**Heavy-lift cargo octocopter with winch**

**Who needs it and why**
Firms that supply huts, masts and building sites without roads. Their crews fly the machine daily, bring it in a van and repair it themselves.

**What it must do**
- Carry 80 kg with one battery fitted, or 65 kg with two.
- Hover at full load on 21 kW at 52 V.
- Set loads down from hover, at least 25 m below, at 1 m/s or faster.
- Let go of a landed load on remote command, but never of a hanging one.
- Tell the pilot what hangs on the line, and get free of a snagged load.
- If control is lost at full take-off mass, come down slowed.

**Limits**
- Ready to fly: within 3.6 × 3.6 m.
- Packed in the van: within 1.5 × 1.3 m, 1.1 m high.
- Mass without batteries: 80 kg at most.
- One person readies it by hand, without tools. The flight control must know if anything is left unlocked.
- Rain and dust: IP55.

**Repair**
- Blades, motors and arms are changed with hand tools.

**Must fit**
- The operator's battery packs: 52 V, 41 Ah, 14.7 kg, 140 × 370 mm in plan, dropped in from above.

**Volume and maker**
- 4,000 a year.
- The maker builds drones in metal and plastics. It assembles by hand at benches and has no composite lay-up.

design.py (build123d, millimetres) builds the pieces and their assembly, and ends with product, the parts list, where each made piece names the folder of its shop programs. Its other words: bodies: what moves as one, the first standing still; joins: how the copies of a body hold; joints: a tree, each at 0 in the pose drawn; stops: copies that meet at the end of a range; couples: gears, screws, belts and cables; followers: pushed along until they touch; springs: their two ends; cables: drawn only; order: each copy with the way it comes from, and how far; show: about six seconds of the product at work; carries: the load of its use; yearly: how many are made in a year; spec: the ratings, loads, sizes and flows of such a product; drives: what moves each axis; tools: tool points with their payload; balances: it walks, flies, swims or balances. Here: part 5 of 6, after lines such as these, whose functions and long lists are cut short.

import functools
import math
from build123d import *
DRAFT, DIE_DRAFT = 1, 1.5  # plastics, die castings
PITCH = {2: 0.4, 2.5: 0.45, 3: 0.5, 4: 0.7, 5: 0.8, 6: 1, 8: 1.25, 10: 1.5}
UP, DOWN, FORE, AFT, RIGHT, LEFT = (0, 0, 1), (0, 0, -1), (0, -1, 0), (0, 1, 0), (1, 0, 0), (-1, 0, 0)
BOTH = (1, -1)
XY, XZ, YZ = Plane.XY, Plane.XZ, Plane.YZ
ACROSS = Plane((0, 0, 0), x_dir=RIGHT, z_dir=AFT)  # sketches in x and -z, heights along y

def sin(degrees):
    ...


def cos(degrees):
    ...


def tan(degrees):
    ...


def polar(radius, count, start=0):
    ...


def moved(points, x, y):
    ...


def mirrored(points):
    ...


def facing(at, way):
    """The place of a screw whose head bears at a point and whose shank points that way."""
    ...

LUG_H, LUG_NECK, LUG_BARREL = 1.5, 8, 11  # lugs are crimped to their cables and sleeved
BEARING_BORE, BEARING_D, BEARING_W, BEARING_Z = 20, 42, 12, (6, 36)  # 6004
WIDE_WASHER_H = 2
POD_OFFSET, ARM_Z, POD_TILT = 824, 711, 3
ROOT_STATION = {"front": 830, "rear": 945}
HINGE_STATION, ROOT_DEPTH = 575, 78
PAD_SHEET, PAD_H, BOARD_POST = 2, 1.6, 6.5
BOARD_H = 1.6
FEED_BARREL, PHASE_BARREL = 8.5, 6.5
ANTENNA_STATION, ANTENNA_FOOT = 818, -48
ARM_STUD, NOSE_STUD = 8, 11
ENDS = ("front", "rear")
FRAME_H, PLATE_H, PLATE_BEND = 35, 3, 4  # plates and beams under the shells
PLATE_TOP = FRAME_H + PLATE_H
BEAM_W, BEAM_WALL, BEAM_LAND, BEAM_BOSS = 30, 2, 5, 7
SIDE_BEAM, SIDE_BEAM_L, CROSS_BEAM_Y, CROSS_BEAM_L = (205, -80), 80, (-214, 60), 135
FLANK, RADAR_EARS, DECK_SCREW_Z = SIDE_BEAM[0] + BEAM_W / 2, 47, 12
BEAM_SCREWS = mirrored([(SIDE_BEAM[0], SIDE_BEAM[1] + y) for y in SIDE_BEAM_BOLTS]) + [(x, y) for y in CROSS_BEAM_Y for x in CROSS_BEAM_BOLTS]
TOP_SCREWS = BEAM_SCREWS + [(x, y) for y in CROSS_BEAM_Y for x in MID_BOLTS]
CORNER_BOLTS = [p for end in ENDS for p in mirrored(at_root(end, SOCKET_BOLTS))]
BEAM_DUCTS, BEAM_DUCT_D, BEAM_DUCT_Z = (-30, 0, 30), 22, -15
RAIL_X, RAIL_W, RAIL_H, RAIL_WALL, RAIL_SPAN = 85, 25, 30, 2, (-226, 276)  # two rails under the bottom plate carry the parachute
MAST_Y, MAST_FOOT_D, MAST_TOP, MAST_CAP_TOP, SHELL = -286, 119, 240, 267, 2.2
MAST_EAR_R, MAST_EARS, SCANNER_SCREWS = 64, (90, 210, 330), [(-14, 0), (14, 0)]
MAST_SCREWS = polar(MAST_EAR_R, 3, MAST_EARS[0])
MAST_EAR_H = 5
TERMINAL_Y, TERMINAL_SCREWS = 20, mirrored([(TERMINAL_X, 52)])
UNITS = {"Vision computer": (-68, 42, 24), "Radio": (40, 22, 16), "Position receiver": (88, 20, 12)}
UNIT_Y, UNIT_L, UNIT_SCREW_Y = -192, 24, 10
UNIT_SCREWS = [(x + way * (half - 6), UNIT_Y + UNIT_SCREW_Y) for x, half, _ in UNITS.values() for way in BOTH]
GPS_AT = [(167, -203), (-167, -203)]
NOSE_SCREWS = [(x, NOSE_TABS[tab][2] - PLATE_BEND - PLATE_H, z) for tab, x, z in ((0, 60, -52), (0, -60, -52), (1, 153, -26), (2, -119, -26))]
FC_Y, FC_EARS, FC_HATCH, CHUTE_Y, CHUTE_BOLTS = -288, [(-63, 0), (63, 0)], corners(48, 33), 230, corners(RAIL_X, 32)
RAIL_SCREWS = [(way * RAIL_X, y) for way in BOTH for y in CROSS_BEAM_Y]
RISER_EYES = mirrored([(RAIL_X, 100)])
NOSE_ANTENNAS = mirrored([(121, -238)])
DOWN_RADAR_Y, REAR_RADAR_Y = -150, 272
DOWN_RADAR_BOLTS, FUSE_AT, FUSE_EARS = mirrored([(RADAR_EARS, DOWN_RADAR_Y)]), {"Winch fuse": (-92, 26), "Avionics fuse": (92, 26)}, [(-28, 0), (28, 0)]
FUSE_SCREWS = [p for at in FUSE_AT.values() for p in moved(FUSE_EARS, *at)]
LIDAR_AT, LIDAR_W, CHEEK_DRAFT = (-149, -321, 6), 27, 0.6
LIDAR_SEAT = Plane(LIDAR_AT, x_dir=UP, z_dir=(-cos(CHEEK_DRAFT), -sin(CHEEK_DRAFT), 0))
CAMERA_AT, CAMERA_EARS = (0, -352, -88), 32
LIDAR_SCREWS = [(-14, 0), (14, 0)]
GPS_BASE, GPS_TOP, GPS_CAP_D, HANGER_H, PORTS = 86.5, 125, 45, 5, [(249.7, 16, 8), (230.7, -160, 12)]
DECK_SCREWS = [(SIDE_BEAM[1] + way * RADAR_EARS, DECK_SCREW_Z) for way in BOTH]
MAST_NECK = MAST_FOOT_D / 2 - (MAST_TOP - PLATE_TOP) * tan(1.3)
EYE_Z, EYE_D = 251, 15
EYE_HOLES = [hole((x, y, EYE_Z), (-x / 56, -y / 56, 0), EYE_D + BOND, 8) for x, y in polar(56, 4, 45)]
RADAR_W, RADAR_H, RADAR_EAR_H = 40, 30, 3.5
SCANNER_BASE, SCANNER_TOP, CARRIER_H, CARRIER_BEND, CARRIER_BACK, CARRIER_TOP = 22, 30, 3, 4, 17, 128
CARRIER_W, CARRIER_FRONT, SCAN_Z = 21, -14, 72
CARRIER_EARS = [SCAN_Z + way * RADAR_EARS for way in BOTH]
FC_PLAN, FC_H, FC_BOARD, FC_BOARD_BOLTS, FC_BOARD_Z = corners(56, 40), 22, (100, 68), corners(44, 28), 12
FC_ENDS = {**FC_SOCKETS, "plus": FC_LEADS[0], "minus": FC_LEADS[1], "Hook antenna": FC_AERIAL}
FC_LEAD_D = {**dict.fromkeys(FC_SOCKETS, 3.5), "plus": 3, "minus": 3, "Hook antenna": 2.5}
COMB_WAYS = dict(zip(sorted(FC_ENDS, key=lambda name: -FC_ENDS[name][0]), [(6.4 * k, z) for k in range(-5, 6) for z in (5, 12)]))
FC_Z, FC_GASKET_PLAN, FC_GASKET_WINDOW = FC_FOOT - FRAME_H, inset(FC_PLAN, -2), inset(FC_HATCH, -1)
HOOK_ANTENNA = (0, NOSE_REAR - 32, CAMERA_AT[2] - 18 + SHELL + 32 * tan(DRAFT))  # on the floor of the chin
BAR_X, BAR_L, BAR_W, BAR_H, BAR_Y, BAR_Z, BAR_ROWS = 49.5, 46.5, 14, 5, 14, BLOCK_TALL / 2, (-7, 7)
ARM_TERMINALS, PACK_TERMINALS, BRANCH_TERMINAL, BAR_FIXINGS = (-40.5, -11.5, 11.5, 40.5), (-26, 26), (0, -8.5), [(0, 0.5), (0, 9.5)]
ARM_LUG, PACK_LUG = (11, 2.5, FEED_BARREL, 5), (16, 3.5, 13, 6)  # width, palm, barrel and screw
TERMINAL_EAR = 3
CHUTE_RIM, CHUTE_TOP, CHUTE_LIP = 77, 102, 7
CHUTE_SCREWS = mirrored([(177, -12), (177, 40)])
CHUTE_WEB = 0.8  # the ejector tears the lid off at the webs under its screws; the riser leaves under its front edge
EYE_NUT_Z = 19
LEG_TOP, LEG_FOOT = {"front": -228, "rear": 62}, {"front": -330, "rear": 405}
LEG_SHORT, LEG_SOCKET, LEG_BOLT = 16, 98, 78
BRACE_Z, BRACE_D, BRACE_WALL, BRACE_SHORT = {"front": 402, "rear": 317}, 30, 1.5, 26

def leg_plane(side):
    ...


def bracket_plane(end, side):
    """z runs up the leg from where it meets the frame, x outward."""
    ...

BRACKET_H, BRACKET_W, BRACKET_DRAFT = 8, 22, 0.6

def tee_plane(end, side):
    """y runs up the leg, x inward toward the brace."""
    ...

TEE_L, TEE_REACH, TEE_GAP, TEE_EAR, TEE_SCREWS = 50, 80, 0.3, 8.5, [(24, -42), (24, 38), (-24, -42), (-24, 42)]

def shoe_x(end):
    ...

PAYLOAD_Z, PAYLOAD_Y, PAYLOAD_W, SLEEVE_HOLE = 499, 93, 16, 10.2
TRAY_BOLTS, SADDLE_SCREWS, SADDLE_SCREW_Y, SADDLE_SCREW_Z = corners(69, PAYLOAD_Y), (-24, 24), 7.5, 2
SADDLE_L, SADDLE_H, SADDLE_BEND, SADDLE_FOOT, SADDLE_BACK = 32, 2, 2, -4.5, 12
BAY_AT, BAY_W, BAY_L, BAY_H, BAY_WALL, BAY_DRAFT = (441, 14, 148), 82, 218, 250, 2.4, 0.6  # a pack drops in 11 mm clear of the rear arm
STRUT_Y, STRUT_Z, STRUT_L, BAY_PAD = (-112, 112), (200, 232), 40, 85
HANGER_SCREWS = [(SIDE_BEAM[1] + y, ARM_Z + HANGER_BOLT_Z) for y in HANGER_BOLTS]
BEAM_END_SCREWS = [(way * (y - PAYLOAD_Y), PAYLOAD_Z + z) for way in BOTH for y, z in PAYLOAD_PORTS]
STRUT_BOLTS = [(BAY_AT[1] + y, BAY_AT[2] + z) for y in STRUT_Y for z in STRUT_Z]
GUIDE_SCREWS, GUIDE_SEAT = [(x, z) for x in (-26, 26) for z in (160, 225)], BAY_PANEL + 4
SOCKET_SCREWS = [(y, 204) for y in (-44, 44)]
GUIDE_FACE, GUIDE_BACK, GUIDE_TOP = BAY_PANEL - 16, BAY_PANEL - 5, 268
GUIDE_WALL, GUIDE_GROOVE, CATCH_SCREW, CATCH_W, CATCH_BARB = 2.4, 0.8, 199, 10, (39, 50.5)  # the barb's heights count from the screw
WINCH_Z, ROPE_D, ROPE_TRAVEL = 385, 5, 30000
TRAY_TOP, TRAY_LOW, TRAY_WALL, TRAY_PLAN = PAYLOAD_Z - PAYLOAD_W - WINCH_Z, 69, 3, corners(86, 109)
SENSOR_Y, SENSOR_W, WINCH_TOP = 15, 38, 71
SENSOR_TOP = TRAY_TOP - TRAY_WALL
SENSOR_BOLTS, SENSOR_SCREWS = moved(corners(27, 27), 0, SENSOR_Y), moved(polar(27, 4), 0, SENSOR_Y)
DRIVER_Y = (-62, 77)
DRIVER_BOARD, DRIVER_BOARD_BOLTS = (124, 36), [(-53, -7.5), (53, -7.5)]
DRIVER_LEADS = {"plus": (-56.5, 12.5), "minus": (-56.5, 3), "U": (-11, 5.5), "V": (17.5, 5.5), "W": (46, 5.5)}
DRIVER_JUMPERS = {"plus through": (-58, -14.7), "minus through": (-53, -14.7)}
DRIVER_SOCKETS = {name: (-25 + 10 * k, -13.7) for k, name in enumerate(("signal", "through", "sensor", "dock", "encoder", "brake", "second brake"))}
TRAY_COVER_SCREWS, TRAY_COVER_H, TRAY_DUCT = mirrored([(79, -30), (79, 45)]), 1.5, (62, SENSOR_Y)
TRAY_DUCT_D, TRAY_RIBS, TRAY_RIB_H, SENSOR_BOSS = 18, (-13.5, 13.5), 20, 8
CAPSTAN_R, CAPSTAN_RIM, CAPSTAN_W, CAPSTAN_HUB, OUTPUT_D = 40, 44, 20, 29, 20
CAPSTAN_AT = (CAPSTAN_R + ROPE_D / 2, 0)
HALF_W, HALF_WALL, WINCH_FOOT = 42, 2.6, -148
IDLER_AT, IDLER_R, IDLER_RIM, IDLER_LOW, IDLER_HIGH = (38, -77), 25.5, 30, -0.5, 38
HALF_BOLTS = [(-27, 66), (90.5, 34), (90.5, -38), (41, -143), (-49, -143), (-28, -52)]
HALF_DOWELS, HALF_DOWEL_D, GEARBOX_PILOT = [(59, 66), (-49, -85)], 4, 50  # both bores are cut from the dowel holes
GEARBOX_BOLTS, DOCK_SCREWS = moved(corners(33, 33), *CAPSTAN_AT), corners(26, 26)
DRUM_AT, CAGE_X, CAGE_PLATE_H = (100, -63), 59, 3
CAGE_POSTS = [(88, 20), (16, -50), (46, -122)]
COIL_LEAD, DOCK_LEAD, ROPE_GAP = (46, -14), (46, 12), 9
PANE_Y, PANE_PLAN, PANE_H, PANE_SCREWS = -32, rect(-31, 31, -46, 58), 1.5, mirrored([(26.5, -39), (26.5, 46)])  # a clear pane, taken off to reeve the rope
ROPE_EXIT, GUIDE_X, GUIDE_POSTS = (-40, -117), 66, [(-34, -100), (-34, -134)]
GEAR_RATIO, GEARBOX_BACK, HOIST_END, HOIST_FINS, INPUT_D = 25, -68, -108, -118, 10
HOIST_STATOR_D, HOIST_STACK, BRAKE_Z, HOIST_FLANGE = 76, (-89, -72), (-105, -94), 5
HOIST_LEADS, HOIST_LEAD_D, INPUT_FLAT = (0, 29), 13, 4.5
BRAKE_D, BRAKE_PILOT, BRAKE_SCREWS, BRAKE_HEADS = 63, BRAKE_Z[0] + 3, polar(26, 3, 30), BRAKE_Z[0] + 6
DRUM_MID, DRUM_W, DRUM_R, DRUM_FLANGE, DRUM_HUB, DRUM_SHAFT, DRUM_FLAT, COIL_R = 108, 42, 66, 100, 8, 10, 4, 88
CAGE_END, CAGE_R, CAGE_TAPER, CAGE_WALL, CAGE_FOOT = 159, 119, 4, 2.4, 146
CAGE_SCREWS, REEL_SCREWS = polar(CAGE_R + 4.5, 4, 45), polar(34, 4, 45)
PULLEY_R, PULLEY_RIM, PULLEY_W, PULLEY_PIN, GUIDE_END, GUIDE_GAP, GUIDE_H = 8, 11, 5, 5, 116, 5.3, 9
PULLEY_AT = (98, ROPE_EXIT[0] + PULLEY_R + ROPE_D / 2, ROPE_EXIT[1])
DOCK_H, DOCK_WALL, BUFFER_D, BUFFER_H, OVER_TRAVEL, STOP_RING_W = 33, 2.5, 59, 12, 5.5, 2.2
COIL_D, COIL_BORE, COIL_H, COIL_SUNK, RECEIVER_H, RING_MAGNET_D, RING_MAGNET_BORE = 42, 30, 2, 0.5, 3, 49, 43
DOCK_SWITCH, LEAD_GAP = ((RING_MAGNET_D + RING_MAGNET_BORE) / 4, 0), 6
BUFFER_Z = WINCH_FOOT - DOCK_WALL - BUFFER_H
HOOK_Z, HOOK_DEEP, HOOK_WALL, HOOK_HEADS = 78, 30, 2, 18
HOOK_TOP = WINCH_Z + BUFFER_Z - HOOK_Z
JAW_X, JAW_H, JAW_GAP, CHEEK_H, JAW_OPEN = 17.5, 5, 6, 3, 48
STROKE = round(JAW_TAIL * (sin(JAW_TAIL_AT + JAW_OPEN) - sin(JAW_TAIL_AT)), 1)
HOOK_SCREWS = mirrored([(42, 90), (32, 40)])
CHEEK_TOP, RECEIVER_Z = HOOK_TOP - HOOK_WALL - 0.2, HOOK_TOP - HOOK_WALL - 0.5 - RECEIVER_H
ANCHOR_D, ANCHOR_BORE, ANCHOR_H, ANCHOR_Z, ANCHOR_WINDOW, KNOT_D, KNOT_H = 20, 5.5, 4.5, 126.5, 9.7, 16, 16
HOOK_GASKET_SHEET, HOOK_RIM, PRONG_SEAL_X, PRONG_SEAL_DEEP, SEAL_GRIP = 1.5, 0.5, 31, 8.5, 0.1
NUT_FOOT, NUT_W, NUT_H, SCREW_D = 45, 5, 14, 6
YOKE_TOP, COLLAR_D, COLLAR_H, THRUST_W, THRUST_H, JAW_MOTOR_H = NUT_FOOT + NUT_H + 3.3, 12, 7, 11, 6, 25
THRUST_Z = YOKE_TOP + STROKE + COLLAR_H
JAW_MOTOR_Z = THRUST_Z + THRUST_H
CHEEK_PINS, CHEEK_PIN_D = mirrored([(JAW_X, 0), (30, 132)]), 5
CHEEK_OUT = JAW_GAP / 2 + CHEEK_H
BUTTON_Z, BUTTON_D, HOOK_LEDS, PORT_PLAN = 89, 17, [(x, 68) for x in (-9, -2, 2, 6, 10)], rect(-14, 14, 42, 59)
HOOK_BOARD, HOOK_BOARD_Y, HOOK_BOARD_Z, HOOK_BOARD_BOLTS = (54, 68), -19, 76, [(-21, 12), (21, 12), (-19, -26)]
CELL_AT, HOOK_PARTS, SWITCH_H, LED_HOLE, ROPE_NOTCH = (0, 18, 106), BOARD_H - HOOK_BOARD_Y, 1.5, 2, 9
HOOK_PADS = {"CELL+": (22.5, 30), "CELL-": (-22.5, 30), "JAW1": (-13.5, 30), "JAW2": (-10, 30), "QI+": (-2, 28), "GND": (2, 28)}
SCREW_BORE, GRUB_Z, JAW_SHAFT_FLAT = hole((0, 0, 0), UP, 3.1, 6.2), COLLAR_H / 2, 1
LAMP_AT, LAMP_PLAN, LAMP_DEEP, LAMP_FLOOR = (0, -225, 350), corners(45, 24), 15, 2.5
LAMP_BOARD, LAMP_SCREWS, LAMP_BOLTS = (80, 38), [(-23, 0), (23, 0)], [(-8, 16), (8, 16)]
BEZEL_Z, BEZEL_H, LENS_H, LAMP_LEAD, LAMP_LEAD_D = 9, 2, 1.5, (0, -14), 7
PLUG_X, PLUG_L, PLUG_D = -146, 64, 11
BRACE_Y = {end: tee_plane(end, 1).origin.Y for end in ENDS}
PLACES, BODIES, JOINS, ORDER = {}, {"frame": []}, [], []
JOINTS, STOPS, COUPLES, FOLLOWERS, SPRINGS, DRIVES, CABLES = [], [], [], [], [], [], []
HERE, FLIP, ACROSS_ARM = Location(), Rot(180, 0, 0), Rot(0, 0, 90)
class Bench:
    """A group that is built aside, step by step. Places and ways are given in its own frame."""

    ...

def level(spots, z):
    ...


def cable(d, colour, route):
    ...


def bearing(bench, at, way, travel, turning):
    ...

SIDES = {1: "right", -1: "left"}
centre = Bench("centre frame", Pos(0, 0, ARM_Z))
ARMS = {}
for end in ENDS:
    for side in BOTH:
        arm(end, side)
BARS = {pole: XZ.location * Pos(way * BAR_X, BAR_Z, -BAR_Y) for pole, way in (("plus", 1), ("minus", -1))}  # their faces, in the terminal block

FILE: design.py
def avionics_deck():
    """The top plate with the radar mast and the supply terminals."""
    top = Bench("top deck", Pos(0, 0, ARM_Z))
    top.put("Top plate")
    scanner, table = Pos(0, MAST_Y, PLATE_TOP), PLATE_TOP + SCANNER_TOP
    motor = top.step([top.copy("Scanner motor", scanner), top.copy("Scanner table", scanner, "radar scanner")], UP, 40)
    top.screw("Button screw M4x8", level(moved(SCANNER_SCREWS, 0, MAST_Y), FRAME_H), UP)
    top.put("Radar carrier", UP, 20, Pos(0, MAST_Y, table), "radar scanner")
    top.screw("Button screw M3x6", level(moved(SCANNER_SCREWS, 0, MAST_Y), table + CARRIER_H), DOWN, "radar scanner", 140)
    face = MAST_Y + CARRIER_BACK - CARRIER_H
    top.put("Radar", FORE, 90, Plane((0, face, table + SCAN_Z), x_dir=UP, z_dir=FORE).location, "radar scanner")
    top.screw("Button screw M4x12", [(0, face - RADAR_EAR_H, table + z) for z in CARRIER_EARS], AFT, "radar scanner", 90)
    top.put_all("Lock nut M4", AFT, 20, [facing((0, face + CARRIER_H, table + z), FORE) for z in CARRIER_EARS], "radar scanner")
    top.hinge("radar scanner", "frame", (0, MAST_Y, table), UP)
    DRIVES.append({"joint": "radar scanner", "by": motor, "rated": 0.05, "peak": 0.15, "speed": 5400})
    mast = top.put("Mast", UP, 180, Pos(0, MAST_Y))
    top.screw("Button screw M3x8", level(moved(MAST_SCREWS, 0, MAST_Y), PLATE_TOP + MAST_EAR_H), DOWN)
    cap = top.put("Mast cap", UP, 20, Pos(0, MAST_Y), glue=mast)
    for h in EYE_HOLES:
        out = -Vector(h["along"])
        top.put("Fisheye camera", tuple(out), 30, Plane(out * (MAST_NECK - 0.6) + Vector(0, MAST_Y, EYE_Z), z_dir=out).location, glue=cap)
    for name, (x, *_) in UNITS.items():
        top.put(name, UP, 30, Pos(x, UNIT_Y, PLATE_TOP))
    top.screw("Button screw M3x8", level(UNIT_SCREWS, FRAME_H), UP)
    terminals = Bench("terminals", top.frame * Pos(0, TERMINAL_Y, PLATE_TOP))
    terminals.put("Terminal block")
    terminals.put_all("Bus bar", FORE, 30, [bar * Pos(0, 0, -BAR_H) for bar in BARS.values()])
    terminals.screw("Tapping screw 3.5x13", [(bar * Pos(at)).position for bar in BARS.values() for at in BAR_FIXINGS], AFT, travel=35)
    top.take(terminals, UP, 20)
    top.screw("Button screw M3x6", level(TERMINAL_SCREWS, PLATE_TOP + TERMINAL_EAR), DOWN, travel=45)
    return top


def centre_frame():
    floor = centre.put("Bottom plate")
    beams = [Pos(way * SIDE_BEAM[0], SIDE_BEAM[1]) * Rot(0, 0, way * 90) for way in BOTH]
    centre.put_all("Side beam", UP, 50, beams)
    for y, beam in zip(CROSS_BEAM_Y, centre.put_all("Cross beam", UP, 50, [Pos(0, y) for y in CROSS_BEAM_Y])):
        for x in BEAM_DUCTS:
            centre.put("Beam grommet", AFT, 40, Pos(x, y - BEAM_W / 2 - 1, BEAM_DUCT_Z) * ACROSS.location, press=beam)
    centre.screw("Button screw M5x8", level(BEAM_SCREWS, -PLATE_TOP), UP)
    computer = Bench("flight controller", centre.frame * Pos(0, FC_Y, FC_Z))
    case = computer.put("Flight controller case")
    computer.put("Flight board", DOWN, 25, Pos(0, 0, FC_BOARD_Z + BOARD_H) * Rot(0, 180, 0))
    computer.screw("Button screw M3x6", level(FC_BOARD_BOLTS, FC_BOARD_Z), UP, travel=25)
    computer.put("Lead comb", AFT, 15, Pos(0, FC_PLAN[0][1] + 1) * XZ.location, glue=case)
    centre.put("Flight controller gasket", UP, 90, Pos(0, FC_Y, -FRAME_H), glue=floor)
    centre.take(computer, UP, 90)
    centre.screw("Button screw M3x8", level(moved(FC_EARS, 0, FC_Y), FC_Z + 3), DOWN, travel=80)
    centre.put("Radar", DOWN, 30, Pos(0, DOWN_RADAR_Y, -PLATE_TOP) * FLIP)
    centre.screw("Button screw M4x12", level(DOWN_RADAR_BOLTS, -PLATE_TOP - RADAR_EAR_H), UP, travel=40)
    centre.put_all("Lock nut M4", UP, 20, [Pos(at) for at in level(DOWN_RADAR_BOLTS, -FRAME_H)])
    for piece, at in FUSE_AT.items():
        centre.put(piece, UP, 80, Pos(*at, -FRAME_H))
    centre.screw("Button screw M3x6", level(FUSE_SCREWS, 3 - FRAME_H), DOWN, travel=80)
    centre.put("Radar carrier", DOWN, 40, Pos(0, REAR_RADAR_Y, -PLATE_TOP) * FLIP)
    centre.screw("Button screw M3x6", level(moved(SCANNER_SCREWS, 0, REAR_RADAR_Y), -PLATE_TOP - CARRIER_H), UP, travel=140)
    face, z = REAR_RADAR_Y - CARRIER_BACK + CARRIER_H, -PLATE_TOP - SCAN_Z
    centre.put("Radar", AFT, 50, Plane((0, face, z), x_dir=UP, z_dir=AFT).location)
    centre.screw("Button screw M4x12", [(0, face + RADAR_EAR_H, -PLATE_TOP - z) for z in CARRIER_EARS], FORE, travel=50)
    centre.put_all("Lock nut M4", FORE, 20, [facing((0, face - CARRIER_H, -PLATE_TOP - z), AFT) for z in CARRIER_EARS])
    centre.put_all("Nose antenna", DOWN, 20, [Pos(x, y, -PLATE_TOP) for x, y in NOSE_ANTENNAS])
    centre.put_all("Lock nut M5", UP, 20, [Pos(at) for at in level(NOSE_ANTENNAS, -FRAME_H)])
    chute = Bench("parachute", centre.frame * Pos(0, CHUTE_Y, -FRAME_H))
    chute.put("Parachute tub")
    chute.step([chute.copy("Parachute ejector"), chute.copy("Canopy")], UP, 85)
    chute.put("Parachute lid", UP, 20)
    chute.screw("Tapping screw 2.9x6.5", level(CHUTE_SCREWS, CHUTE_RIM + CHUTE_WEB), DOWN, travel=35)
    centre.take(chute, UP, 90)
    centre.put_all("Parachute rail", DOWN, 20, [Pos(way * RAIL_X, 0, -PLATE_TOP - RAIL_H / 2) for way in BOTH])
    for screw, spots in (("M5x10", RAIL_SCREWS), ("M5x14", moved(CHUTE_BOLTS, 0, CHUTE_Y))):
        centre.screw(f"Button screw {screw}", level(spots, -PLATE_TOP - RAIL_WALL), UP, travel=50)
    heads = level(RISER_EYES, -PLATE_TOP - RAIL_H - WIDE_WASHER_H)
    centre.put_all("Wide washer", DOWN, 15, [Pos(at) for at in heads])
    centre.screw("Cap screw M8x45", heads, UP)
    centre.put_all("Riser eye", UP, 25, [Pos(x, y, -FRAME_H) for x, y in RISER_EYES])
    for inner, *_ in ARMS.values():
        centre.take(inner, UP, 160)
    centre.take(avionics_deck(), UP, 60)
    centre.screw("Button screw M5x8", level(TOP_SCREWS, PLATE_TOP), DOWN)
    return floor


def wire_up(line, floor):
    """With the arms on and the shells still off, the lugs are screwed to the bars, the leads plugged in, and both covered."""
    frame = line.within(centre.frame)
    for bar in BARS.values():
        face = frame.within(Pos(0, TERMINAL_Y, PLATE_TOP) * bar)
        for piece, screw, palm, lugs, rows in (("Arm lug", "M5x8", ARM_LUG[1], [(x, 0) for x in ARM_TERMINALS], BAR_ROWS),
                ("Pack lug", "M6x10", PACK_LUG[1], [(x, 0) for x in PACK_TERMINALS], BAR_ROWS), ("Feed lug", "M5x8", LUG_H, [BRANCH_TERMINAL], (0,))):
            face.put_all(piece, [(0, -36, 0), (0, 0, 70), (0, 150, 0)], 0, [Pos(at) * Rot(0, 0, -90) for at in lugs])
            face.screw(f"Button screw {screw}", [(x, y + row, palm) for x, y in lugs for row in rows], DOWN, travel=30)
        face.put("Terminal cover", UP, 15, Pos(0, 0, BAR_Y) * FLIP, press="Terminal block-1")
    frame.put("Flight controller hatch", DOWN, 15, Pos(0, FC_Y, -PLATE_TOP), press=floor)


def leg(side):
    plane = leg_plane(side)
    loop = Bench(f"{SIDES[side]} leg")
    pipe = loop.put("Leg loop", at=plane.location)
    for end in ENDS:
        seat = bracket_plane(end, side)
        loop.put(f"{end.title()} {SIDES[side]} leg bracket", tuple(seat.z_dir), 100, seat.location, glue=pipe)
        flat = BRACKET_W + 0.2 - (LEG_BOLT + 16) * tan(BRACKET_DRAFT)
        loop.screw("Button screw M5x50", [seat.from_local_coords((flat, 0, -LEG_BOLT))], tuple(-seat.x_dir))
        loop.put("Lock nut M5", tuple(-seat.x_dir), 20, Plane(seat.from_local_coords((-flat, 0, -LEG_BOLT)), z_dir=-seat.x_dir).location)
        heel = plane.location * Pos(shoe_x(end), 0) * Rot(0, 180 * (end == "rear"), 0)
        loop.put("Shoe", tuple(-plane.y_dir + plane.x_dir * math.copysign(0.5, LEG_FOOT[end])), 50, heel, glue=pipe)
    return loop, pipe


lamp = Bench("lamp", Pos(LAMP_AT) * XZ.location)


def landing_gear():
    gear = Bench("landing gear")
    braces = {}
    for side in BOTH:
        loop, pipe = leg(side)
        gear.take(loop, (side, 0, 0), 120)
        for end in ENDS:
            tee = tee_plane(end, side)
            gear.put(f"{end.title()} tee base", tuple(-tee.z_dir), 40, tee.location)
            if end not in braces:
                braces[end] = gear.put(f"{end.title()} brace", tuple(tee.z_dir), 40, Plane((0, BRACE_Y[end], BRACE_Z[end]), x_dir=RIGHT, z_dir=tee.z_dir).location)
            cap = gear.put(f"{end.title()} tee cap", tuple(tee.z_dir), 40, tee.location, clamp=pipe)
            JOINS.append([cap, braces[end], "clamp"])
            gear.screw("Tapping screw 3.5x16", [tee.from_local_coords(at) for at in level(TEE_SCREWS, TEE_EAR)], tuple(-tee.z_dir))
        if side > 0:
            gear.put("Lamp hanger", LEFT, 300, Pos(LAMP_AT), glue=braces["front"])
    housing = lamp.put("Lamp housing")
    lamp.put("Lamp grommet", DOWN, 15, Pos(*LAMP_LEAD, -6), press=housing)
    lamp.put("Lamp board", UP, 25)
    bezel = lamp.put("Lamp bezel", UP, 25)
    lamp.screw("Button screw M3x12", level(LAMP_SCREWS, BEZEL_Z - 0.5), DOWN)
    lamp.put("Lamp lens", UP, 15, Pos(0, 0, BEZEL_Z + BEZEL_H), glue=bezel)  # the bead also fills the gap to the housing
    gear.take(lamp, FORE, 120)
    gear.screw("Button screw M4x8", [Vector(LAMP_AT) + Vector(x, 14.5, z) for x, z in LAMP_BOLTS], FORE)
    return gear


def battery_bay(side):
    bay = Bench(f"{SIDES[side]} bay", Pos(side * BAY_AT[0], *BAY_AT[1:]) * Rot(0, 0, 90 - 90 * side))
    bay.put("Battery bay")
    for way in BOTH:
        turn = Rot(0, 0, 90 - 90 * way)
        guide = Bench(f"{bay.name} guide {way}", bay.frame * turn)
        guide.put("Bay guide")
        guide.put("Pack catch", AFT, 25, Pos(0, GUIDE_FACE + GUIDE_WALL, CATCH_SCREW))
        guide.screw("Tapping screw 2.9x8", [(0, GUIDE_FACE + GUIDE_GROOVE, CATCH_SCREW)], AFT)
        bay.take(guide, [(0, -way * 20, 0), (0, 0, 220)])
        bay.screw("Tapping screw 4.2x16", [(x, way * GUIDE_SEAT, z) for x, z in GUIDE_SCREWS], (0, -way, 0))
    bay.step([bay.copy("Pack socket"), bay.copy("Socket pins")], LEFT, 40)
    bay.screw("Tapping screw 4.2x13", [(-BAY_PAD - 8, y, z) for y, z in SOCKET_SCREWS], RIGHT, travel=45)
    return bay


winch = Bench("winch", Pos(0, 0, WINCH_Z))
hoist = Bench("hoist motor", winch.frame * YZ.location * Pos(CAPSTAN_AT))
reel = Bench("reel", winch.frame * YZ.location * Pos(DRUM_AT))
tray = Bench("winch tray", winch.frame)
hook = Bench("hook", Pos(0, 0, HOOK_Z) * XZ.location, "hoist rope")
ROPE_HOLE = (0, 0, WINCH_FOOT - 1)
ROPE_PER_DEGREE, SCREW_TURN = math.radians(CAPSTAN_AT[0]), round(360 * STROKE / PITCH[SCREW_D])

def build_winch():
    axis, shaft = Bench("capstan", hoist.frame, "capstan"), YZ.location * Pos(CAPSTAN_AT)
    left = winch.put("Left housing")
    winch.put_all(f"Dowel {HALF_DOWEL_D}x12", RIGHT, 15, [YZ.location * Pos(y, z, -6) for y, z in HALF_DOWELS], press=left)
    gearbox = winch.step([winch.copy(f"Gearbox {part}", shaft, body)
        for part, body in (("case", "frame"), ("output", "capstan"), ("input", "hoist motor"))], LEFT, 100)
    magnets = winch.put("Hoist rotor", LEFT, 50, shaft, "hoist motor", glue=gearbox[2])
    winch.put("Brake disc", LEFT, 25, shaft, "hoist motor", glue=gearbox[2])
    case = hoist.put("Hoist motor case")
    hoist.put("Hoist grommet", DOWN, 20, Pos(*HOIST_LEADS, BRAKE_Z[0]) * FLIP, snap=case)
    hoist.put("Brake coil", UP, 50)
    hoist.screw("Button screw M3x12", level(BRAKE_SCREWS, BRAKE_HEADS), DOWN, travel=50)
    stator = hoist.put("Hoist stator", UP, 40, glue=case)
    winch.take(hoist, LEFT, 60)
    winch.screw("Cap screw M5x40", [(GEARBOX_BACK - HOIST_FLANGE, y, z) for y, z in GEARBOX_BOLTS], RIGHT, travel=90)
    winch.put("Key", [(0, 8, 0), (70, 0, 0)], at=shaft, body="capstan")
    capstan = winch.put("Capstan", RIGHT, 80, shaft, "capstan")
    JOINS.append([bearing(winch, shaft * Pos(0, 0, CAPSTAN_HUB), RIGHT, 25, "capstan")[1], gearbox[1], "press"])
    spindle = YZ.location * Pos(IDLER_AT)
    winch.put("Idler axle", RIGHT, 30, spindle, press=left)
    idler = Bench("idler", winch.frame * spindle, "idler")
    sheave = idler.put("Idler")
    for z, way in ((IDLER_LOW, DOWN), (IDLER_HIGH - BEARING_W, UP)):
        rings = idler.step([idler.copy("Bearing outer ring", Pos(0, 0, z)), idler.copy("Bearing inner ring", Pos(0, 0, z), "frame")], way, 20)
        JOINS.append([rings[0], sheave, "press"])
    winch.take(idler, RIGHT, 60)
    winch.put("Fairlead", RIGHT, 30, Pos(0, 0, WINCH_FOOT))
    half = Bench("right housing", winch.frame)
    shell = half.put("Right housing")
    half.put("Rope eyelet", RIGHT, 40, Plane((HALF_W, *ROPE_EXIT), z_dir=RIGHT).location, glue=shell)
    winch.take(half, RIGHT, 60)
    winch.screw("Cap screw M4x50", [(HALF_W, y, z) for y, z in HALF_BOLTS], LEFT, travel=85)
    winch.put("Force sensor", UP, 20)
    winch.screw("Cap screw M5x16", level(SENSOR_BOLTS, WINCH_TOP + 8), DOWN, travel=40)
    dock = winch.put("Dock", DOWN, 20, Pos(0, 0, WINCH_FOOT))
    winch.screw("Button screw M4x10", level(DOCK_SCREWS, WINCH_FOOT - DOCK_WALL), UP, travel=50)
    winch.put("Hall switch", DOWN, 45, Pos(*DOCK_SWITCH, WINCH_FOOT) * FLIP, glue=dock)
    buffer = winch.put("Dock buffer", DOWN, 45, Pos(0, 0, BUFFER_Z), glue=dock)
    winch.put("Charging transmitter", DOWN, 45, Pos(0, 0, BUFFER_Z + COIL_SUNK), glue=buffer)
    guide = winch.put("Rope guide", RIGHT, 20)
    winch.screw("Cap screw M4x12", [(GUIDE_X + 4, y, z) for y, z in GUIDE_POSTS], LEFT, travel=65)
    winch.put("Pulley", FORE, 50, Pos(PULLEY_AT), "pulley")
    winch.put("Pulley pin", DOWN, 80, Pos(PULLEY_AT) * Pos(0, 0, -GUIDE_H), press=guide)
    winch.put("Cage plate", RIGHT, 80, YZ.location * Pos(*DRUM_AT, CAGE_X - CAGE_PLATE_H))
    winch.screw("Button screw M4x10", [(CAGE_X, y, z) for y, z in CAGE_POSTS], LEFT, travel=75)
    reel.put("Drum cage")
    motor = reel.step([reel.copy("Reel motor"), reel.copy("Reel shaft", body="storage drum")], UP, 75)
    reel.screw("Button screw M4x10", level(REEL_SCREWS, CAGE_END - 3), UP, travel=115)
    drum = [reel.put("Drum half", DOWN, 110, Pos(0, 0, DRUM_MID) * turn, "storage drum") for turn in (HERE, FLIP)]
    reel.put("Drum washer", DOWN, 50, Pos(0, 0, DRUM_MID - DRUM_HUB - 1.2), "storage drum")
    reel.screw("Cap screw M5x12", [(0, 0, DRUM_MID - DRUM_HUB - 1.2)], UP, "storage drum", 60)
    JOINS.append([*reel.step([reel.copy("Rope coil", Pos(0, 0, DRUM_MID), "storage drum")], in_place="wound"), drum[0], "linked"])
    winch.take(reel, RIGHT, 80)
    winch.screw("Button screw M3x6", [(CAGE_X + 3, y, z) for y, z in moved(CAGE_SCREWS, *DRUM_AT)], LEFT, travel=150)
    winch.put("Winch pane", FORE, 15, XZ.offset(-PANE_Y).location)
    winch.screw("Button screw M3x6", [(x, PANE_Y - PANE_H, z) for x, z in PANE_SCREWS], AFT)
    pan = tray.put("Winch tray")
    tray.put("Tray grommet", UP, 30, Pos(*TRAY_DUCT, SENSOR_TOP), snap=pan)
    drivers = [tray.within(Plane((0, y, SENSOR_TOP), x_dir=(-math.copysign(1, y), 0, 0), z_dir=DOWN).location) for y in DRIVER_Y]
    for seat in drivers:
        seat.put("Winch controller pad", UP, 50)
        seat.put("Winch controller", UP, 50, Pos(0, 0, PAD_H))
        seat.screw("Cap screw M3x8", level(DRIVER_BOARD_BOLTS, PAD_H + BOARD_H), DOWN, travel=45)
    lid = Bench("tray cover", tray.frame)
    cover = lid.put("Tray cover", at=Pos(0, 0, TRAY_LOW - TRAY_COVER_H))
    lid.put("Tray seal", UP, 15, Pos(0, 0, TRAY_LOW), glue=cover)
    tray.take(lid, DOWN, 20)
    for at in mirrored([TRAY_DUCT]):
        tray.put("Cover grommet", DOWN, 15, Pos(*at, TRAY_LOW) * FLIP, snap=cover)
    tray.screw("Button screw M4x8", level(TRAY_COVER_SCREWS, TRAY_LOW - TRAY_COVER_H), UP)
    winch.take(tray, UP, 45)
    winch.screw("Button screw M5x20", level(SENSOR_SCREWS, TRAY_TOP + SENSOR_BOSS), DOWN, travel=35)
    axis.hinge("capstan", "frame", (0, 0, 0), UP, range=[0, round(ROPE_TRAVEL / ROPE_PER_DEGREE)])
    axis.hinge("hoist motor", "frame", (0, 0, GEARBOX_BACK), UP)
    idler.hinge("idler", "frame", (0, 0, IDLER_LOW), UP)
    reel.hinge("storage drum", "frame", (0, 0, DRUM_MID), UP)
    winch.hinge("pulley", "frame", PULLEY_AT, UP)
    JOINTS.append({"name": "hoist rope", "type": "cord", "on": "frame", "moves": "hoist rope", "at": winch.point(ROPE_HOLE), "axis": DOWN,
        "range": [0, ROPE_TRAVEL]})
    # the reel has no fixed ratio to the capstan: its motor keeps the slack side taut. Its coil is drawn full throughout
    COUPLES.extend([{"follows": "hoist motor", "drive": "capstan", "ratio": GEAR_RATIO, "between": [gearbox[2], gearbox[1]], "unit": True},
        {"follows": "hoist rope", "drive": "capstan", "ratio": ROPE_PER_DEGREE, "drum": capstan}])
    # the hoist motor gives 1.7 N m at 6750 rpm and its gearbox passes 92%; 80 kg asks 33.6 N m, and the brake holds 112
    DRIVES.extend([{"joint": "capstan", "by": [stator, magnets], "rated": 39, "peak": 80, "speed": 1620, "brake": True},
        {"joint": "storage drum", "by": motor, "rated": 2, "peak": 5, "speed": 1200, "brake": True}])
    return drivers


def build_hook():
    """x across, y up, z toward the front."""
    upright = Rot(-90, 0, 0)
    back = hook.put("Hook cheek", at=Pos(0, 0, -CHEEK_OUT))
    hook.put("Prong seal", FORE, 50, Rot(0, 180, 0) * upright)
    pins = [hook.put(f"Dowel {CHEEK_PIN_D}x12", UP, 20, Pos(*at, -CHEEK_OUT), press=back) for at in CHEEK_PINS]
    jaws = [hook.put("Jaw", UP, 20, Pos(way * JAW_X, 0, -way * JAW_H / 2) * Rot(0, 90 - 90 * way, 0), f"{SIDES[way]} jaw") for way in BOTH]
    drive = Bench("jaw drive", hook.frame * upright, hook.body)
    drive.put("Thrust block", at=Pos(0, 0, THRUST_Z))
    motor = drive.step([drive.copy("Jaw motor", Pos(0, 0, JAW_MOTOR_Z)), drive.copy("Jaw motor shaft", Pos(0, 0, JAW_MOTOR_Z), "jaw screw")], UP, 20)
    screw = drive.put("Jaw screw", DOWN, 15, Pos(0, 0, THRUST_Z) * FLIP, "jaw screw")
    drive.screw("Set screw M3x4", [(JAW_SHAFT_FLAT + 4, 0, THRUST_Z - GRUB_Z)], LEFT, "jaw screw")
    nut = drive.put("Jaw nut", DOWN, 15, Pos(0, 0, NUT_FOOT), "jaw yoke")
    yoke = drive.put("Jaw yoke", FORE, 20, upright.inverse() * Pos(0, 0, -JAW_H / 2), "jaw yoke")
    hook.take(drive, UP, 25)
    hook.put_all("Hook spacer", UP, 15, [Pos(*at, -JAW_GAP / 2) for at in HOOK_SCREWS])
    hook.put("Rope anchor", UP, 25, Pos(0, ANCHOR_Z) * upright)
    cheek = Bench("front cheek", hook.frame, hook.body)
    front = cheek.put("Hook cheek", at=Pos(0, 0, JAW_GAP / 2))
    cheek.put("Prong seal", FORE, 50, upright)
    hook.take(cheek, UP, 15)
    JOINS.extend([pin, front, "press"] for pin in pins)
    for piece in ("Ring magnet", "Charging receiver"):
        hook.put(piece, AFT, 15, Pos(0, RECEIVER_Z) * upright, glue=front)
    hook.step([hook.copy("Rope knot", Pos(0, ANCHOR_Z - KNOT_H) * upright)], in_place="tied")
    rear = Bench("hook back", hook.frame, hook.body)
    shell = rear.put("Hook back", at=Rot(0, 180, 0))
    rear.put("Cell", UP, 35, Plane((-32.5, CELL_AT[2], -CELL_AT[1]), z_dir=RIGHT).location, glue=shell)
    rear.put("Hook grommet", UP, 15, Pos(0, HOOK_TOP - HOOK_WALL) * upright, snap=shell)
    rear.put_all("Hook gasket", UP, 15, [Pos(0, 0, -HOOK_RIM), Pos(0, 0, HOOK_GASKET_SHEET - HOOK_RIM) * Rot(0, 180, 0)], glue=shell)
    hook.take(rear, DOWN, 35)
    face = Bench("hook front", hook.frame, hook.body)
    shell = face.put("Hook front")
    face.put("Hook button", DOWN, 40, Pos(0, BUTTON_Z, HOOK_DEEP - HOOK_WALL), glue=shell)
    face.put("Port cover", UP, 15, Pos(0, 0, HOOK_DEEP - HOOK_WALL + 0.5), press=shell)
    face.put_all("Light pipe", DOWN, 35, [Pos(x, y, HOOK_DEEP) for x, y in HOOK_LEDS], press=shell)
    face.put("Hook board", DOWN, 30, Pos(0, HOOK_BOARD_Z, -HOOK_BOARD_Y))
    face.screw("Tapping screw 2.9x8", level(moved(HOOK_BOARD_BOLTS, 0, HOOK_BOARD_Z), -HOOK_BOARD_Y), UP, travel=35)
    hook.take(face, UP, 35)
    hook.screw("Tapping screw 2.9x32", level(HOOK_SCREWS, HOOK_HEADS), DOWN, travel=55)
    JOINTS.append({"name": "jaw yoke", "type": "slide", "on": hook.body, "moves": "jaw yoke", "at": hook.point((0, NUT_FOOT, 0)), "axis": UP,
        "range": [0, STROKE]})
    drive.hinge("jaw screw", hook.body, (0, 0, THRUST_Z), DOWN, range=[0, SCREW_TURN])
    COUPLES.append({"follows": "jaw yoke", "drive": "jaw screw", "ratio": PITCH[SCREW_D] / 360, "between": [nut, screw]})
    STOPS.extend([{"joint": "jaw yoke", "at": 0, "between": [nut, back]}, {"joint": "jaw yoke", "at": STROKE, "between": [yoke, screw]}])
    DRIVES.append({"joint": "jaw screw", "by": motor, "rated": 0.08, "peak": 0.25, "speed": 600})
    for way, jaw in zip(BOTH, jaws):
        hook.hinge(f"{SIDES[way]} jaw", hook.body, (way * JAW_X, 0, 0), (0, 0, way), range=[0, JAW_OPEN])
        FOLLOWERS.append({"joint": f"{SIDES[way]} jaw", "between": [jaw, yoke], "toward": 1})
    return jaws


def shells(line):
    deck = Bench("deck", centre.frame)
    cover = deck.put("Deck")
    for at in GPS_AT:
        mushroom = Bench(f"antenna {SIDES[math.copysign(1, at[0])]}", centre.frame * Pos(at))
        cap = mushroom.put("Antenna cap")
        mushroom.put("Positioning antenna", DOWN, 45, glue=cap)
        deck.take(mushroom, UP, 20)
        JOINS.append([cap, cover, "glue"])
    for way in BOTH:
        deck.put_all("Port cap", (way, 0, 0), 30, [Plane((way * x, y, z), x_dir=(0, way, 0), z_dir=(way, 0, 0)).location for x, y, z in PORTS], press=cover)
    line.take(deck, UP, 320)
    flank = [(230.48, y, ARM_Z + z) for y, z in DECK_SCREWS]
    line.screw("Button screw M4x10", flank, LEFT)
    line.put_all("Nylon washer M4", LEFT, 15, [facing((-x, y, z), RIGHT) for x, y, z in flank])
    line.put("Radar", LEFT, 30, Plane((-flank[0][0] - 0.8, SIDE_BEAM[1], flank[0][2]), x_dir=AFT, z_dir=LEFT).location)
    line.screw("Button screw M4x14", [(-x - 0.8 - RADAR_EAR_H, y, z) for x, y, z in flank], RIGHT, travel=50)
    nose = Bench("nose", centre.frame)
    shell = nose.put("Nose")
    nose.put("Hook antenna", UP, 15, Plane(HOOK_ANTENNA, x_dir=RIGHT, z_dir=(0, sin(DRAFT), cos(DRAFT))).location, glue=shell)
    nose.step([nose.copy(piece, LIDAR_SEAT.location) for piece in ("Lidar", "Lidar dome")], tuple(LIDAR_SEAT.z_dir), 50)
    nose.screw("Button screw M3x8", [LIDAR_SEAT.from_local_coords(at) for at in level(LIDAR_SCREWS, -SHELL)], tuple(LIDAR_SEAT.z_dir))
    nose.put("Pilot camera", FORE, 60, Pos(CAMERA_AT) * XZ.location)
    nose.screw("Tapping screw 2.9x9.5", [(x, CAMERA_AT[1] - 3, CAMERA_AT[2]) for x in (-CAMERA_EARS, CAMERA_EARS)], AFT, travel=65)
    line.take(nose, FORE, 260)
    line.screw("Button screw M3x6", [(x, y - 2.5, ARM_Z + z) for x, y, z in NOSE_SCREWS], AFT, travel=70)


def final_line():
    line = Bench("aircraft")
    line.take(landing_gear())
    floor = centre_frame()
    line.take(centre, UP, 150)
    line.screw("Cap screw M6x85", level(CORNER_BOLTS, ARM_Z + PLATE_TOP), DOWN)
    bays = {}
    for side in BOTH:
        flank = side * (FLANK + HANGER_H)
        line.put("Hanger", [(side, 0, 0), (0, 0, -250)], at=YZ.offset(min(flank, side * FLANK)).location)
        line.screw("Button screw M6x12", [(flank, y, z) for y, z in HANGER_SCREWS], (-side, 0, 0))
        if side > 0:
            for way in BOTH:
                line.put("Payload beam", LEFT, 480, Pos(0, -way * PAYLOAD_Y, PAYLOAD_Z) * Rot(0, 0, 90 - 90 * way))
        line.screw("Cap screw M6x16", [(flank, y, z) for y, z in BEAM_END_SCREWS], (-side, 0, 0))
    for side in BOTH:
        out = (side, 0, 0)
        line.put_all("Bay strut", out, 200, [Plane((side * (FLANK + HANGER_H), BAY_AT[1] + y, BAY_AT[2]), x_dir=out, z_dir=(0, -side, 0)).location
            for y in STRUT_Y])
        bays[side] = battery_bay(side)
        line.take(bays[side], out, 200)
        line.screw("Cap screw M6x150", [(side * FLANK, y, z) for y, z in STRUT_BOLTS], out)
        wall = lambda z: BAY_AT[0] - BAY_W + BAY_WALL + (BAY_AT[2] + BAY_H - z) * tan(BAY_DRAFT) + 0.03
        for piece, off in (("Washer M6", 0), ("Lock nut M6", 1.6)):
            line.put_all(piece, out, 20, [facing((side * (wall(z) + off), y, z), (-side, 0, 0)) for y, z in STRUT_BOLTS])
    drivers = build_winch()
    line.take(winch, DOWN, 190)
    line.put_all("Beam sleeve", UP, 36, [Pos(x, y, PAYLOAD_Z) for x, y in TRAY_BOLTS])
    for way in BOTH:
        line.put_all("Beam saddle", (0, -way, 0), 45, [Pos(x, -way * PAYLOAD_Y, PAYLOAD_Z) * Rot(0, 0, 90 - 90 * way) for x, _ in TRAY_BOLTS[:2]])
        spots = [(x + dx, -way * (PAYLOAD_Y + PAYLOAD_W + SADDLE_H), PAYLOAD_Z + SADDLE_SCREW_Z) for x, _ in TRAY_BOLTS[:2] for dx in SADDLE_SCREWS]
        line.screw("Button screw M4x6", spots, (0, way, 0))
        line.screw("Button screw M4x6", [(x, way * (SADDLE_SCREW_Y - PAYLOAD_Y), PAYLOAD_Z + PAYLOAD_W + SADDLE_H) for x, _, _ in spots], DOWN)
    line.screw("Cap screw M6x45", level(TRAY_BOLTS, PAYLOAD_Z + PAYLOAD_W + SADDLE_H), DOWN)
    line.put("Lamp plug", FORE, 20, Pos(PLUG_X, -PAYLOAD_Y - PAYLOAD_W, PAYLOAD_Z) * XZ.location, glue="Payload beam-1")
    jaws = build_hook()
    line.take(hook, DOWN, 40)
    for _, outer, lock, *_ in ARMS.values():
        line.take(outer, tuple(lock.way(RIGHT)), 130)
        line.steps += lock.steps
    wire_up(line, floor)
    shells(line)
    for _, _, _, rotors, *_ in ARMS.values():
        line.steps += rotors.steps
    ORDER.extend(line.steps)
    return bays, drivers, jaws


BAYS, WINCH_DRIVERS, JAWS = final_line()


# ---------------------------------------------------------------- wiring
# Rails: 52 V from either pack through its 600 A socket and a 50 mm2 pair to the two bus bars (410 A in hover; each pack switches and fuses its own output).
#   From the bars, a 20 mm2 pair to each arm, 40 A fused to the winch, and 5 A fused to the flight board. That has one converter for its own 3.3 V,
#   and one for 24 V 4 A (2.9 A with everything on), whose branches have a resettable fuse each.
#   3.7 V from the hook's own cell behind its protection circuit, charged at 5 V by the receiver when the hook is docked.
# Rotor motors: a speed controller each, behind a 175 A fuse: 52 A from the bars in hover and 115 A at 6 kW; its shunts hold a phase to 283 A.
#   10 mm2 phase leads, sensorless, CAN from the flight board. All power cables are fine-stranded silicone for 200 C.
# Hoist motor and reel motor: the two winch controllers in the tray, each with an encoder input. The first one's switched output lifts both brakes,
#   and it reads the force sensor and the dock's switch, which ends a lift; the second one's output feeds the charging transmitter.
# Cameras and lidar: the vision computer. Rod antennas: the radio, which has the video from that. Positioning antennas: the position receiver.
# These three, the radars, scanner motor, lamp, latch switches, parachute and the antenna for the hook: a lead each from the flight board.
# Jaw motor: the hook board's bridge.
# There is no stop button. The pilot cuts the drives by radio; the parachute has a battery of its own, and before it fires it raises the STOP wire,
#   which passes the flight board as plain copper and shuts off the gate drivers of all eight rotors.
def terminal(pole, x, barrel=FEED_BARREL):
    """From a lug on a bus bar down into the frame."""
    x, y = BARS[pole].position.X + x, TERMINAL_Y + BAR_Y - barrel / 2
    return centre.points((x, y, PLATE_TOP - 4), (x, y, PLATE_TOP - 16), (x, y - 12, 2))


def flight_lead(name):
    """From a socket of the flight board out through the comb."""
    (u, v), (x, z) = FC_ENDS[name], COMB_WAYS[name]
    inside = [(-u, v, FC_BOARD_Z - 3), ((x - u) / 2, (v + 36) / 2, 4), (x, 35, z), (x, 44, z)]
    return centre.points(*[(x, FC_Y + y, FC_Z + z) for x, y, z in inside])


def aft_lead(name):
    """Further on, through a hole of the front cross beam."""
    x, z = COMB_WAYS[name]
    hole_x = 30 * round(x / 30)
    return flight_lead(name) + centre.points(*[(hole_x + (x - hole_x) * 0.5, CROSS_BEAM_Y[0] + y, BEAM_DUCT_Z + (z - 8.5) * 0.7) for y in (-16, 22)])


def up_to(name, k, sockets):
    """From in front of the cross beam, past the top plate's edge, to a socket of a bought box."""
    middle, half, _ = UNITS[name]
    x = middle + (half - 7) * (2 * k / (sockets - 1) - 1)
    lane = math.copysign(max(abs(x), 76 + 3.5 * k), x)
    return centre.points((lane * 0.85, -240, 14), (lane, -235, 36), ((x + lane) / 2, -227, PLATE_TOP + 6), (x, UNIT_Y - UNIT_L - 2, PLATE_TOP + 5.5))


def fused(piece, d, onward):
    """A branch from the plus bar through its fuse."""
    (u, v), z = FUSE_AT[piece], 9 - FRAME_H
    cable(d, "orange", terminal("plus", 0) + centre.points((u * 0.3, v - 12, -14), (u * 0.55, v + 5, z), (u - math.copysign(22, u), v + 5, z)))
    cable(d, "orange", centre.points((u - math.copysign(22, u), v - 5, z), (u * 0.55, v - 12, z)) + onward)


# each loop of slack gives the 65 mm that folding takes, and the cables are stiff enough to push it back
SLACK = {"front": [(100, -25, 4), (150, -55, 4), (150, -95, 2), (105, -110, 0), (112, -138, 0)], "rear": [(96, -10, 4), (92, -55, 4), (122, -72, 2), (140, -42, 0)]}
for k, ((end, side), (inner, _, _, _, through, to_switch)) in enumerate(sorted(ARMS.items(), key=lambda item: -item[0][1])):
    for way, pole in enumerate(BARS):
        loop = centre.points(*[(side * x, y, z + 7 - 14 * way) for x, y, z in SLACK[end]])
        cable(9, "orange", terminal(pole, side * ARM_TERMINALS[3 if end == "front" else 2]) + loop + through(way))
    loop = [(45, -150, -16), (75, -105, -16), (105, -120, -14)] if end == "front" else [(60, -130, -16), (125, -110, -18), (115, -50, -16)]
    cable(3.5, "black", aft_lead(f"Arm {k + 1}") + centre.points(*[(side * x, y, z) for x, y, z in loop]) + through(2))
    cable(3.5, "black", aft_lead(f"Latch {k + 1}") + centre.points(*[(side * x, y, z - 5) for x, y, z in loop]) + to_switch)
    if end == "rear":
        beam = [(side * 30, CROSS_BEAM_Y[0] + y, BEAM_DUCT_Z + 7) for y in (-20, 22)]
        cable(2.5, "black", up_to("Radio", 2 + side, 5)[::-1] + centre.points(*beam, (side * 70, -60, -20)) + inner.points((-ROOT_STATION[end] - ROOT_DEPTH - 25, 0, -20),
            (-ANTENNA_STATION - 16, 0, -20), (-ANTENNA_STATION, 0, -26), (-ANTENNA_STATION, 0, -33), (-ANTENNA_STATION, 0, ANTENNA_FOOT + ARM_STUD)))
for side, bay in BAYS.items():
    for pole, y in zip(BARS, (8, -8)):
        rise = [(side * 205, 14 + y, 385), (side * 180, 2 + y, 450), (side * 165, -30 + y, 600), (side * 135, -42 + y, 675), (side * 85, -22 + y, 697)]
        cable(13, "black", bay.points((-BAY_PAD - 30, side * y, 205)) + [("frame", list(at)) for at in rise]
            + terminal(pole, side * PACK_TERMINALS[1], PACK_LUG[2])[::-1])


def duct(side, u, v, *heights):
    """Through a grommet of the winch tray."""
    return winch.points(*[(side * TRAY_DUCT[0] + u, TRAY_DUCT[1] + v, z) for z in heights])


def driver(k, lead):
    """The end of a cable on a winch controller."""
    at = {**DRIVER_LEADS, **DRIVER_JUMPERS, **DRIVER_SOCKETS}[lead]
    return WINCH_DRIVERS[k].points(*[(*at, z) for z in (PAD_H + BOARD_H, 14)])


for pole, x in zip(BARS, (3.5, -3.5)):
    to_winch = centre.points((x, 0, -40)) + duct(1, x, -1.5, 145, 120, 100, 88) + winch.points((52 + x, -34, 82 + x), (0, -36, 82 + x)) + driver(0, pole)[::-1]
    if pole == "plus":
        fused("Winch fuse", 6, to_winch)
        fused("Avionics fuse", 3, aft_lead(pole)[::-1])
    else:
        cable(6, "orange", terminal(pole, 0) + to_winch)
        cable(3, "orange", terminal(pole, 0) + aft_lead(pole)[::-1])
    cable(3, "orange", driver(0, f"{pole} through") + winch.points((x - 50, -30, 84), (x - 50, 48, 84), (-30, 58, 80 + x / 2), (30, 60, 80 + x / 2))
        + driver(1, f"{pole} through")[::-1])
cable(3.5, "black", aft_lead("Winch") + centre.points((-5, -60, -25), (10, -20, -50)) + duct(1, 0, 4.5, 145, 120, 100, 88) + winch.points((46, -32, 88))
    + driver(0, "signal")[::-1])
cable(3, "black", driver(0, "through") + winch.points((44, -30, 80), (44, 52, 80)) + driver(1, "signal")[::-1])
cable(3, "black", driver(0, "sensor") + winch.points((50, -27, 83), (46, SENSOR_Y - 6, 83), (SENSOR_W, SENSOR_Y, 83)))
for k, lead in enumerate(("U", "V", "W", "brake", "encoder")):
    u, v = polar(3.2, 5)[k]
    y = HOIST_LEADS[1] + v
    tail = [(u, y, HOIST_FINS - 8), (u, y, BRAKE_Z[0] + 3), (u, y, HOIST_STACK[0] - 3.5) if k < 3 else (u, HOIST_LEADS[1] - 7.5, -98)]
    cable(4 if k < 3 else 3, "black", driver(0, lead) + winch.points((-50 + u, -30, 82 + v)) + duct(-1, u, v, 80, 68, 60)
        + winch.points((-110 + u, 30 + v, 52)) + hoist.points(*tail))
# the reel motor's three phases run in one sheath
for d, k, lead, (u, v) in ((6, 1, "V", (1, 3)), (2, 1, "encoder", (4.5, -1.5)), (3, 0, "second brake", (1.5, -4.5))):
    inside = winch.points((52 + u, 56 if k else -32, 82))
    cable(d, "black", driver(k, lead) + inside + duct(1, u, v, 80, 68, 60) + winch.points((150, 58 + v, 62), (180, 93 + v, 20)) + reel.points((v, 42, 181)))

for k, lead, (x, y), (u, v), end in ((1, "brake", COIL_LEAD, (-4.2, -1.5), [(28, -3.5, BUFFER_Z + 7), (COIL_D / 2 - 1, -3.5, BUFFER_Z + COIL_SUNK + COIL_H)]),
        (0, "dock", DOCK_LEAD, (-4.5, 2.5), [(DOCK_SWITCH[0] + 4, 1, WINCH_FOOT - 4.5)])):
    cable(3, "black", driver(k, lead) + winch.points((46, 60 if k else -30, 79)) + duct(1, u, v, 80, 68, 60) + winch.points((50, y / 2 - 2, 30),
        (x + 2, min(y, 2), -45), (x, y, WINCH_FOOT + 6), (x, y, WINCH_FOOT - 2), (x - 3, y * 0.8, WINCH_FOOT - 6), (36, y / 4, WINCH_FOOT - 5.5), *end))
plug_y, plug_z = -PAYLOAD_Y - PAYLOAD_W - PLUG_D / 2 - 1.5, PAYLOAD_Z - WINCH_Z
cable(3.5, "black", aft_lead("Lamp") + centre.points((-40, -150, -20), (-120, -135, -22), (-170, -130, -40), (-200, -124, -90))
    + winch.points((-208, plug_y, plug_z + 40), (-200, plug_y, plug_z + 6), (PLUG_X - PLUG_L / 2, plug_y, plug_z)))
cable(4, "black", winch.points((PLUG_X + PLUG_L / 2, plug_y, plug_z), (-106, plug_y, plug_z - 12), (-98, -108, 60), (-70, -95, 10), (-20, -140, -35))
    + lamp.points((*LAMP_LEAD, -30), (*LAMP_LEAD, -8), (*LAMP_LEAD, 0)))
for name, route in (("Side radar", [(-80, -120, -15), (-150, -90, -20), (-170, -80, -50), (-235, -80, -55), (-246, -80, -28)]),
        ("Ground radar", [(-10, -75, -28), (-5, -62, -45), (0, -85, -52), (0, DOWN_RADAR_Y + RADAR_W, -46)]),
        ("Rear radar", [(5, -40, -22), (30, 30, -18), (30, 90, -18), (20, 130, -50), (28, 240, -58), (28, REAR_RADAR_Y - 12, -60),
            (28, REAR_RADAR_Y - 5, -PLATE_TOP - SCAN_Z + RADAR_W)]),
        ("Parachute", [(0, -40, -18), (0, 90, -18), (0, 140, -46), (0, CHUTE_Y - 54, -46), (0, CHUTE_Y - 52, -26), (0, CHUTE_Y - 46, -22)])):
    cable(3.5, "black", aft_lead(name) + centre.points(*route))
TO_CHIN = [(-84, -256, -20), (-78, -272, -52), (-30, -296, -78)]
cable(3.5, "black", flight_lead("Scanner") + centre.points((-8, -238, -5), (0, MAST_Y + 36, 15), (0, MAST_Y + 34, 48), (0, MAST_Y + 26, 52)))
cable(FC_LEAD_D["Hook antenna"], "black", flight_lead("Hook antenna") + centre.points((20, -237, -15), (-50, -237, -15), *moved(TO_CHIN, 0, 4), HOOK_ANTENNA))
for lead, name, k, sockets in (("Vision", "Vision computer", 6, 7), ("Radio", "Radio", 2, 5), ("RTK", "Position receiver", 1, 3)):
    cable(3.5, "black", flight_lead(lead) + centre.points((COMB_WAYS[lead][0], -237, -8)) + up_to(name, k, sockets))
cable(4, "black", centre.points(*[(UNITS[name][0] + way * UNITS[name][1], UNIT_Y, PLATE_TOP + 7) for name, way in (("Vision computer", 1), ("Radio", -1))]))
for k, route in enumerate(([(-90, -275, 6), (-110, -310, 4), LIDAR_AT], [*TO_CHIN, (0, -330, CAMERA_AT[2]), CAMERA_AT])):
    cable(3, "black", up_to("Vision computer", k, 7)[::-1] + centre.points(*route))
for k, (x, y) in enumerate(polar(1, 4, 45), 2):
    cable(2, "black", up_to("Vision computer", k, 7)[::-1] + centre.points((-30, -248 + 3 * y, 10), (4 * x, MAST_Y + 34 + 3 * y, 24), (4 * x, MAST_Y + 34 + 3 * y, 50),
        (6 * x + 3 * y, MAST_Y + 49, 75), (6 * x + 3 * y, MAST_Y + 47, 205), (20 * x, MAST_Y + 20 * y, 235), (40 * x, MAST_Y + 40 * y, EYE_Z)))
for way in BOTH:
    x, y = NOSE_ANTENNAS[0]
    cable(3, "black", up_to("Radio", 2 + 2 * way, 5)[::-1] + centre.points((way * 95, y, -5), (way * x, y, NOSE_STUD - PLATE_TOP)))
    cable(3, "black", up_to("Position receiver", 1 + way, 3)[::-1] + centre.points((way * 110, -240, 18), (way * 130, -234, 36), (way * 136, -222, 41.2),
        (way * 150, -208, 41.2), (way * 163, -204, 48), (way * GPS_AT[0][0], GPS_AT[0][1], GPS_TOP - 32)))
for x, pads in ((-1.5, ("JAW1", "CELL-", "QI+")), (1.5, ("JAW2", "CELL+", "GND"))):
    jaw, cell, coil = ((HOOK_PADS[pad][0], HOOK_BOARD_Z + HOOK_PADS[pad][1], -HOOK_BOARD_Y) for pad in pads)
    cable(1.5, "black", hook.points(jaw, (x - 8, 104, 14), (x, JAW_MOTOR_Z + JAW_MOTOR_H - 2.5, 8)))
    cable(1.5, "red" if x > 0 else "black", hook.points(cell, (x * 29, 112, 9), (x * 30, 111, 0), (x * 29, 110, -10), (math.copysign(32.5, x), CELL_AT[2], -CELL_AT[1])))
    cable(1.5, "black", hook.points(coil, (x - 6, 110, 14), (x - 14, 122, 12), (x - 13, RECEIVER_Z, 12)))

# the two legs of the parachute's bridle, each spliced round a thimble in its eye
notch = CHUTE_RIM - FRAME_H - 4.5
for x, y in RISER_EYES:
    cable(7, "black", centre.points((x / 21, CHUTE_Y - 55, notch), (x / 21, CHUTE_Y - 74, notch), (x * 0.5, y + 22, 2),
        *[(x * k, y + 3, EYE_NUT_Z + 5 - FRAME_H) for k in (0.85, 1.05)]))


# the rope: from the coil round the pulley, through the eyelet, round idler and capstan in turn, and down to its knot in the hook
def lap(x, about, r, start, end):
    steps = math.ceil((end - start) / 30)
    return [(x, about[0] + r * cos(a), about[1] + r * sin(a)) for a in (start + (end - start) * k / steps for k in range(steps + 1))]
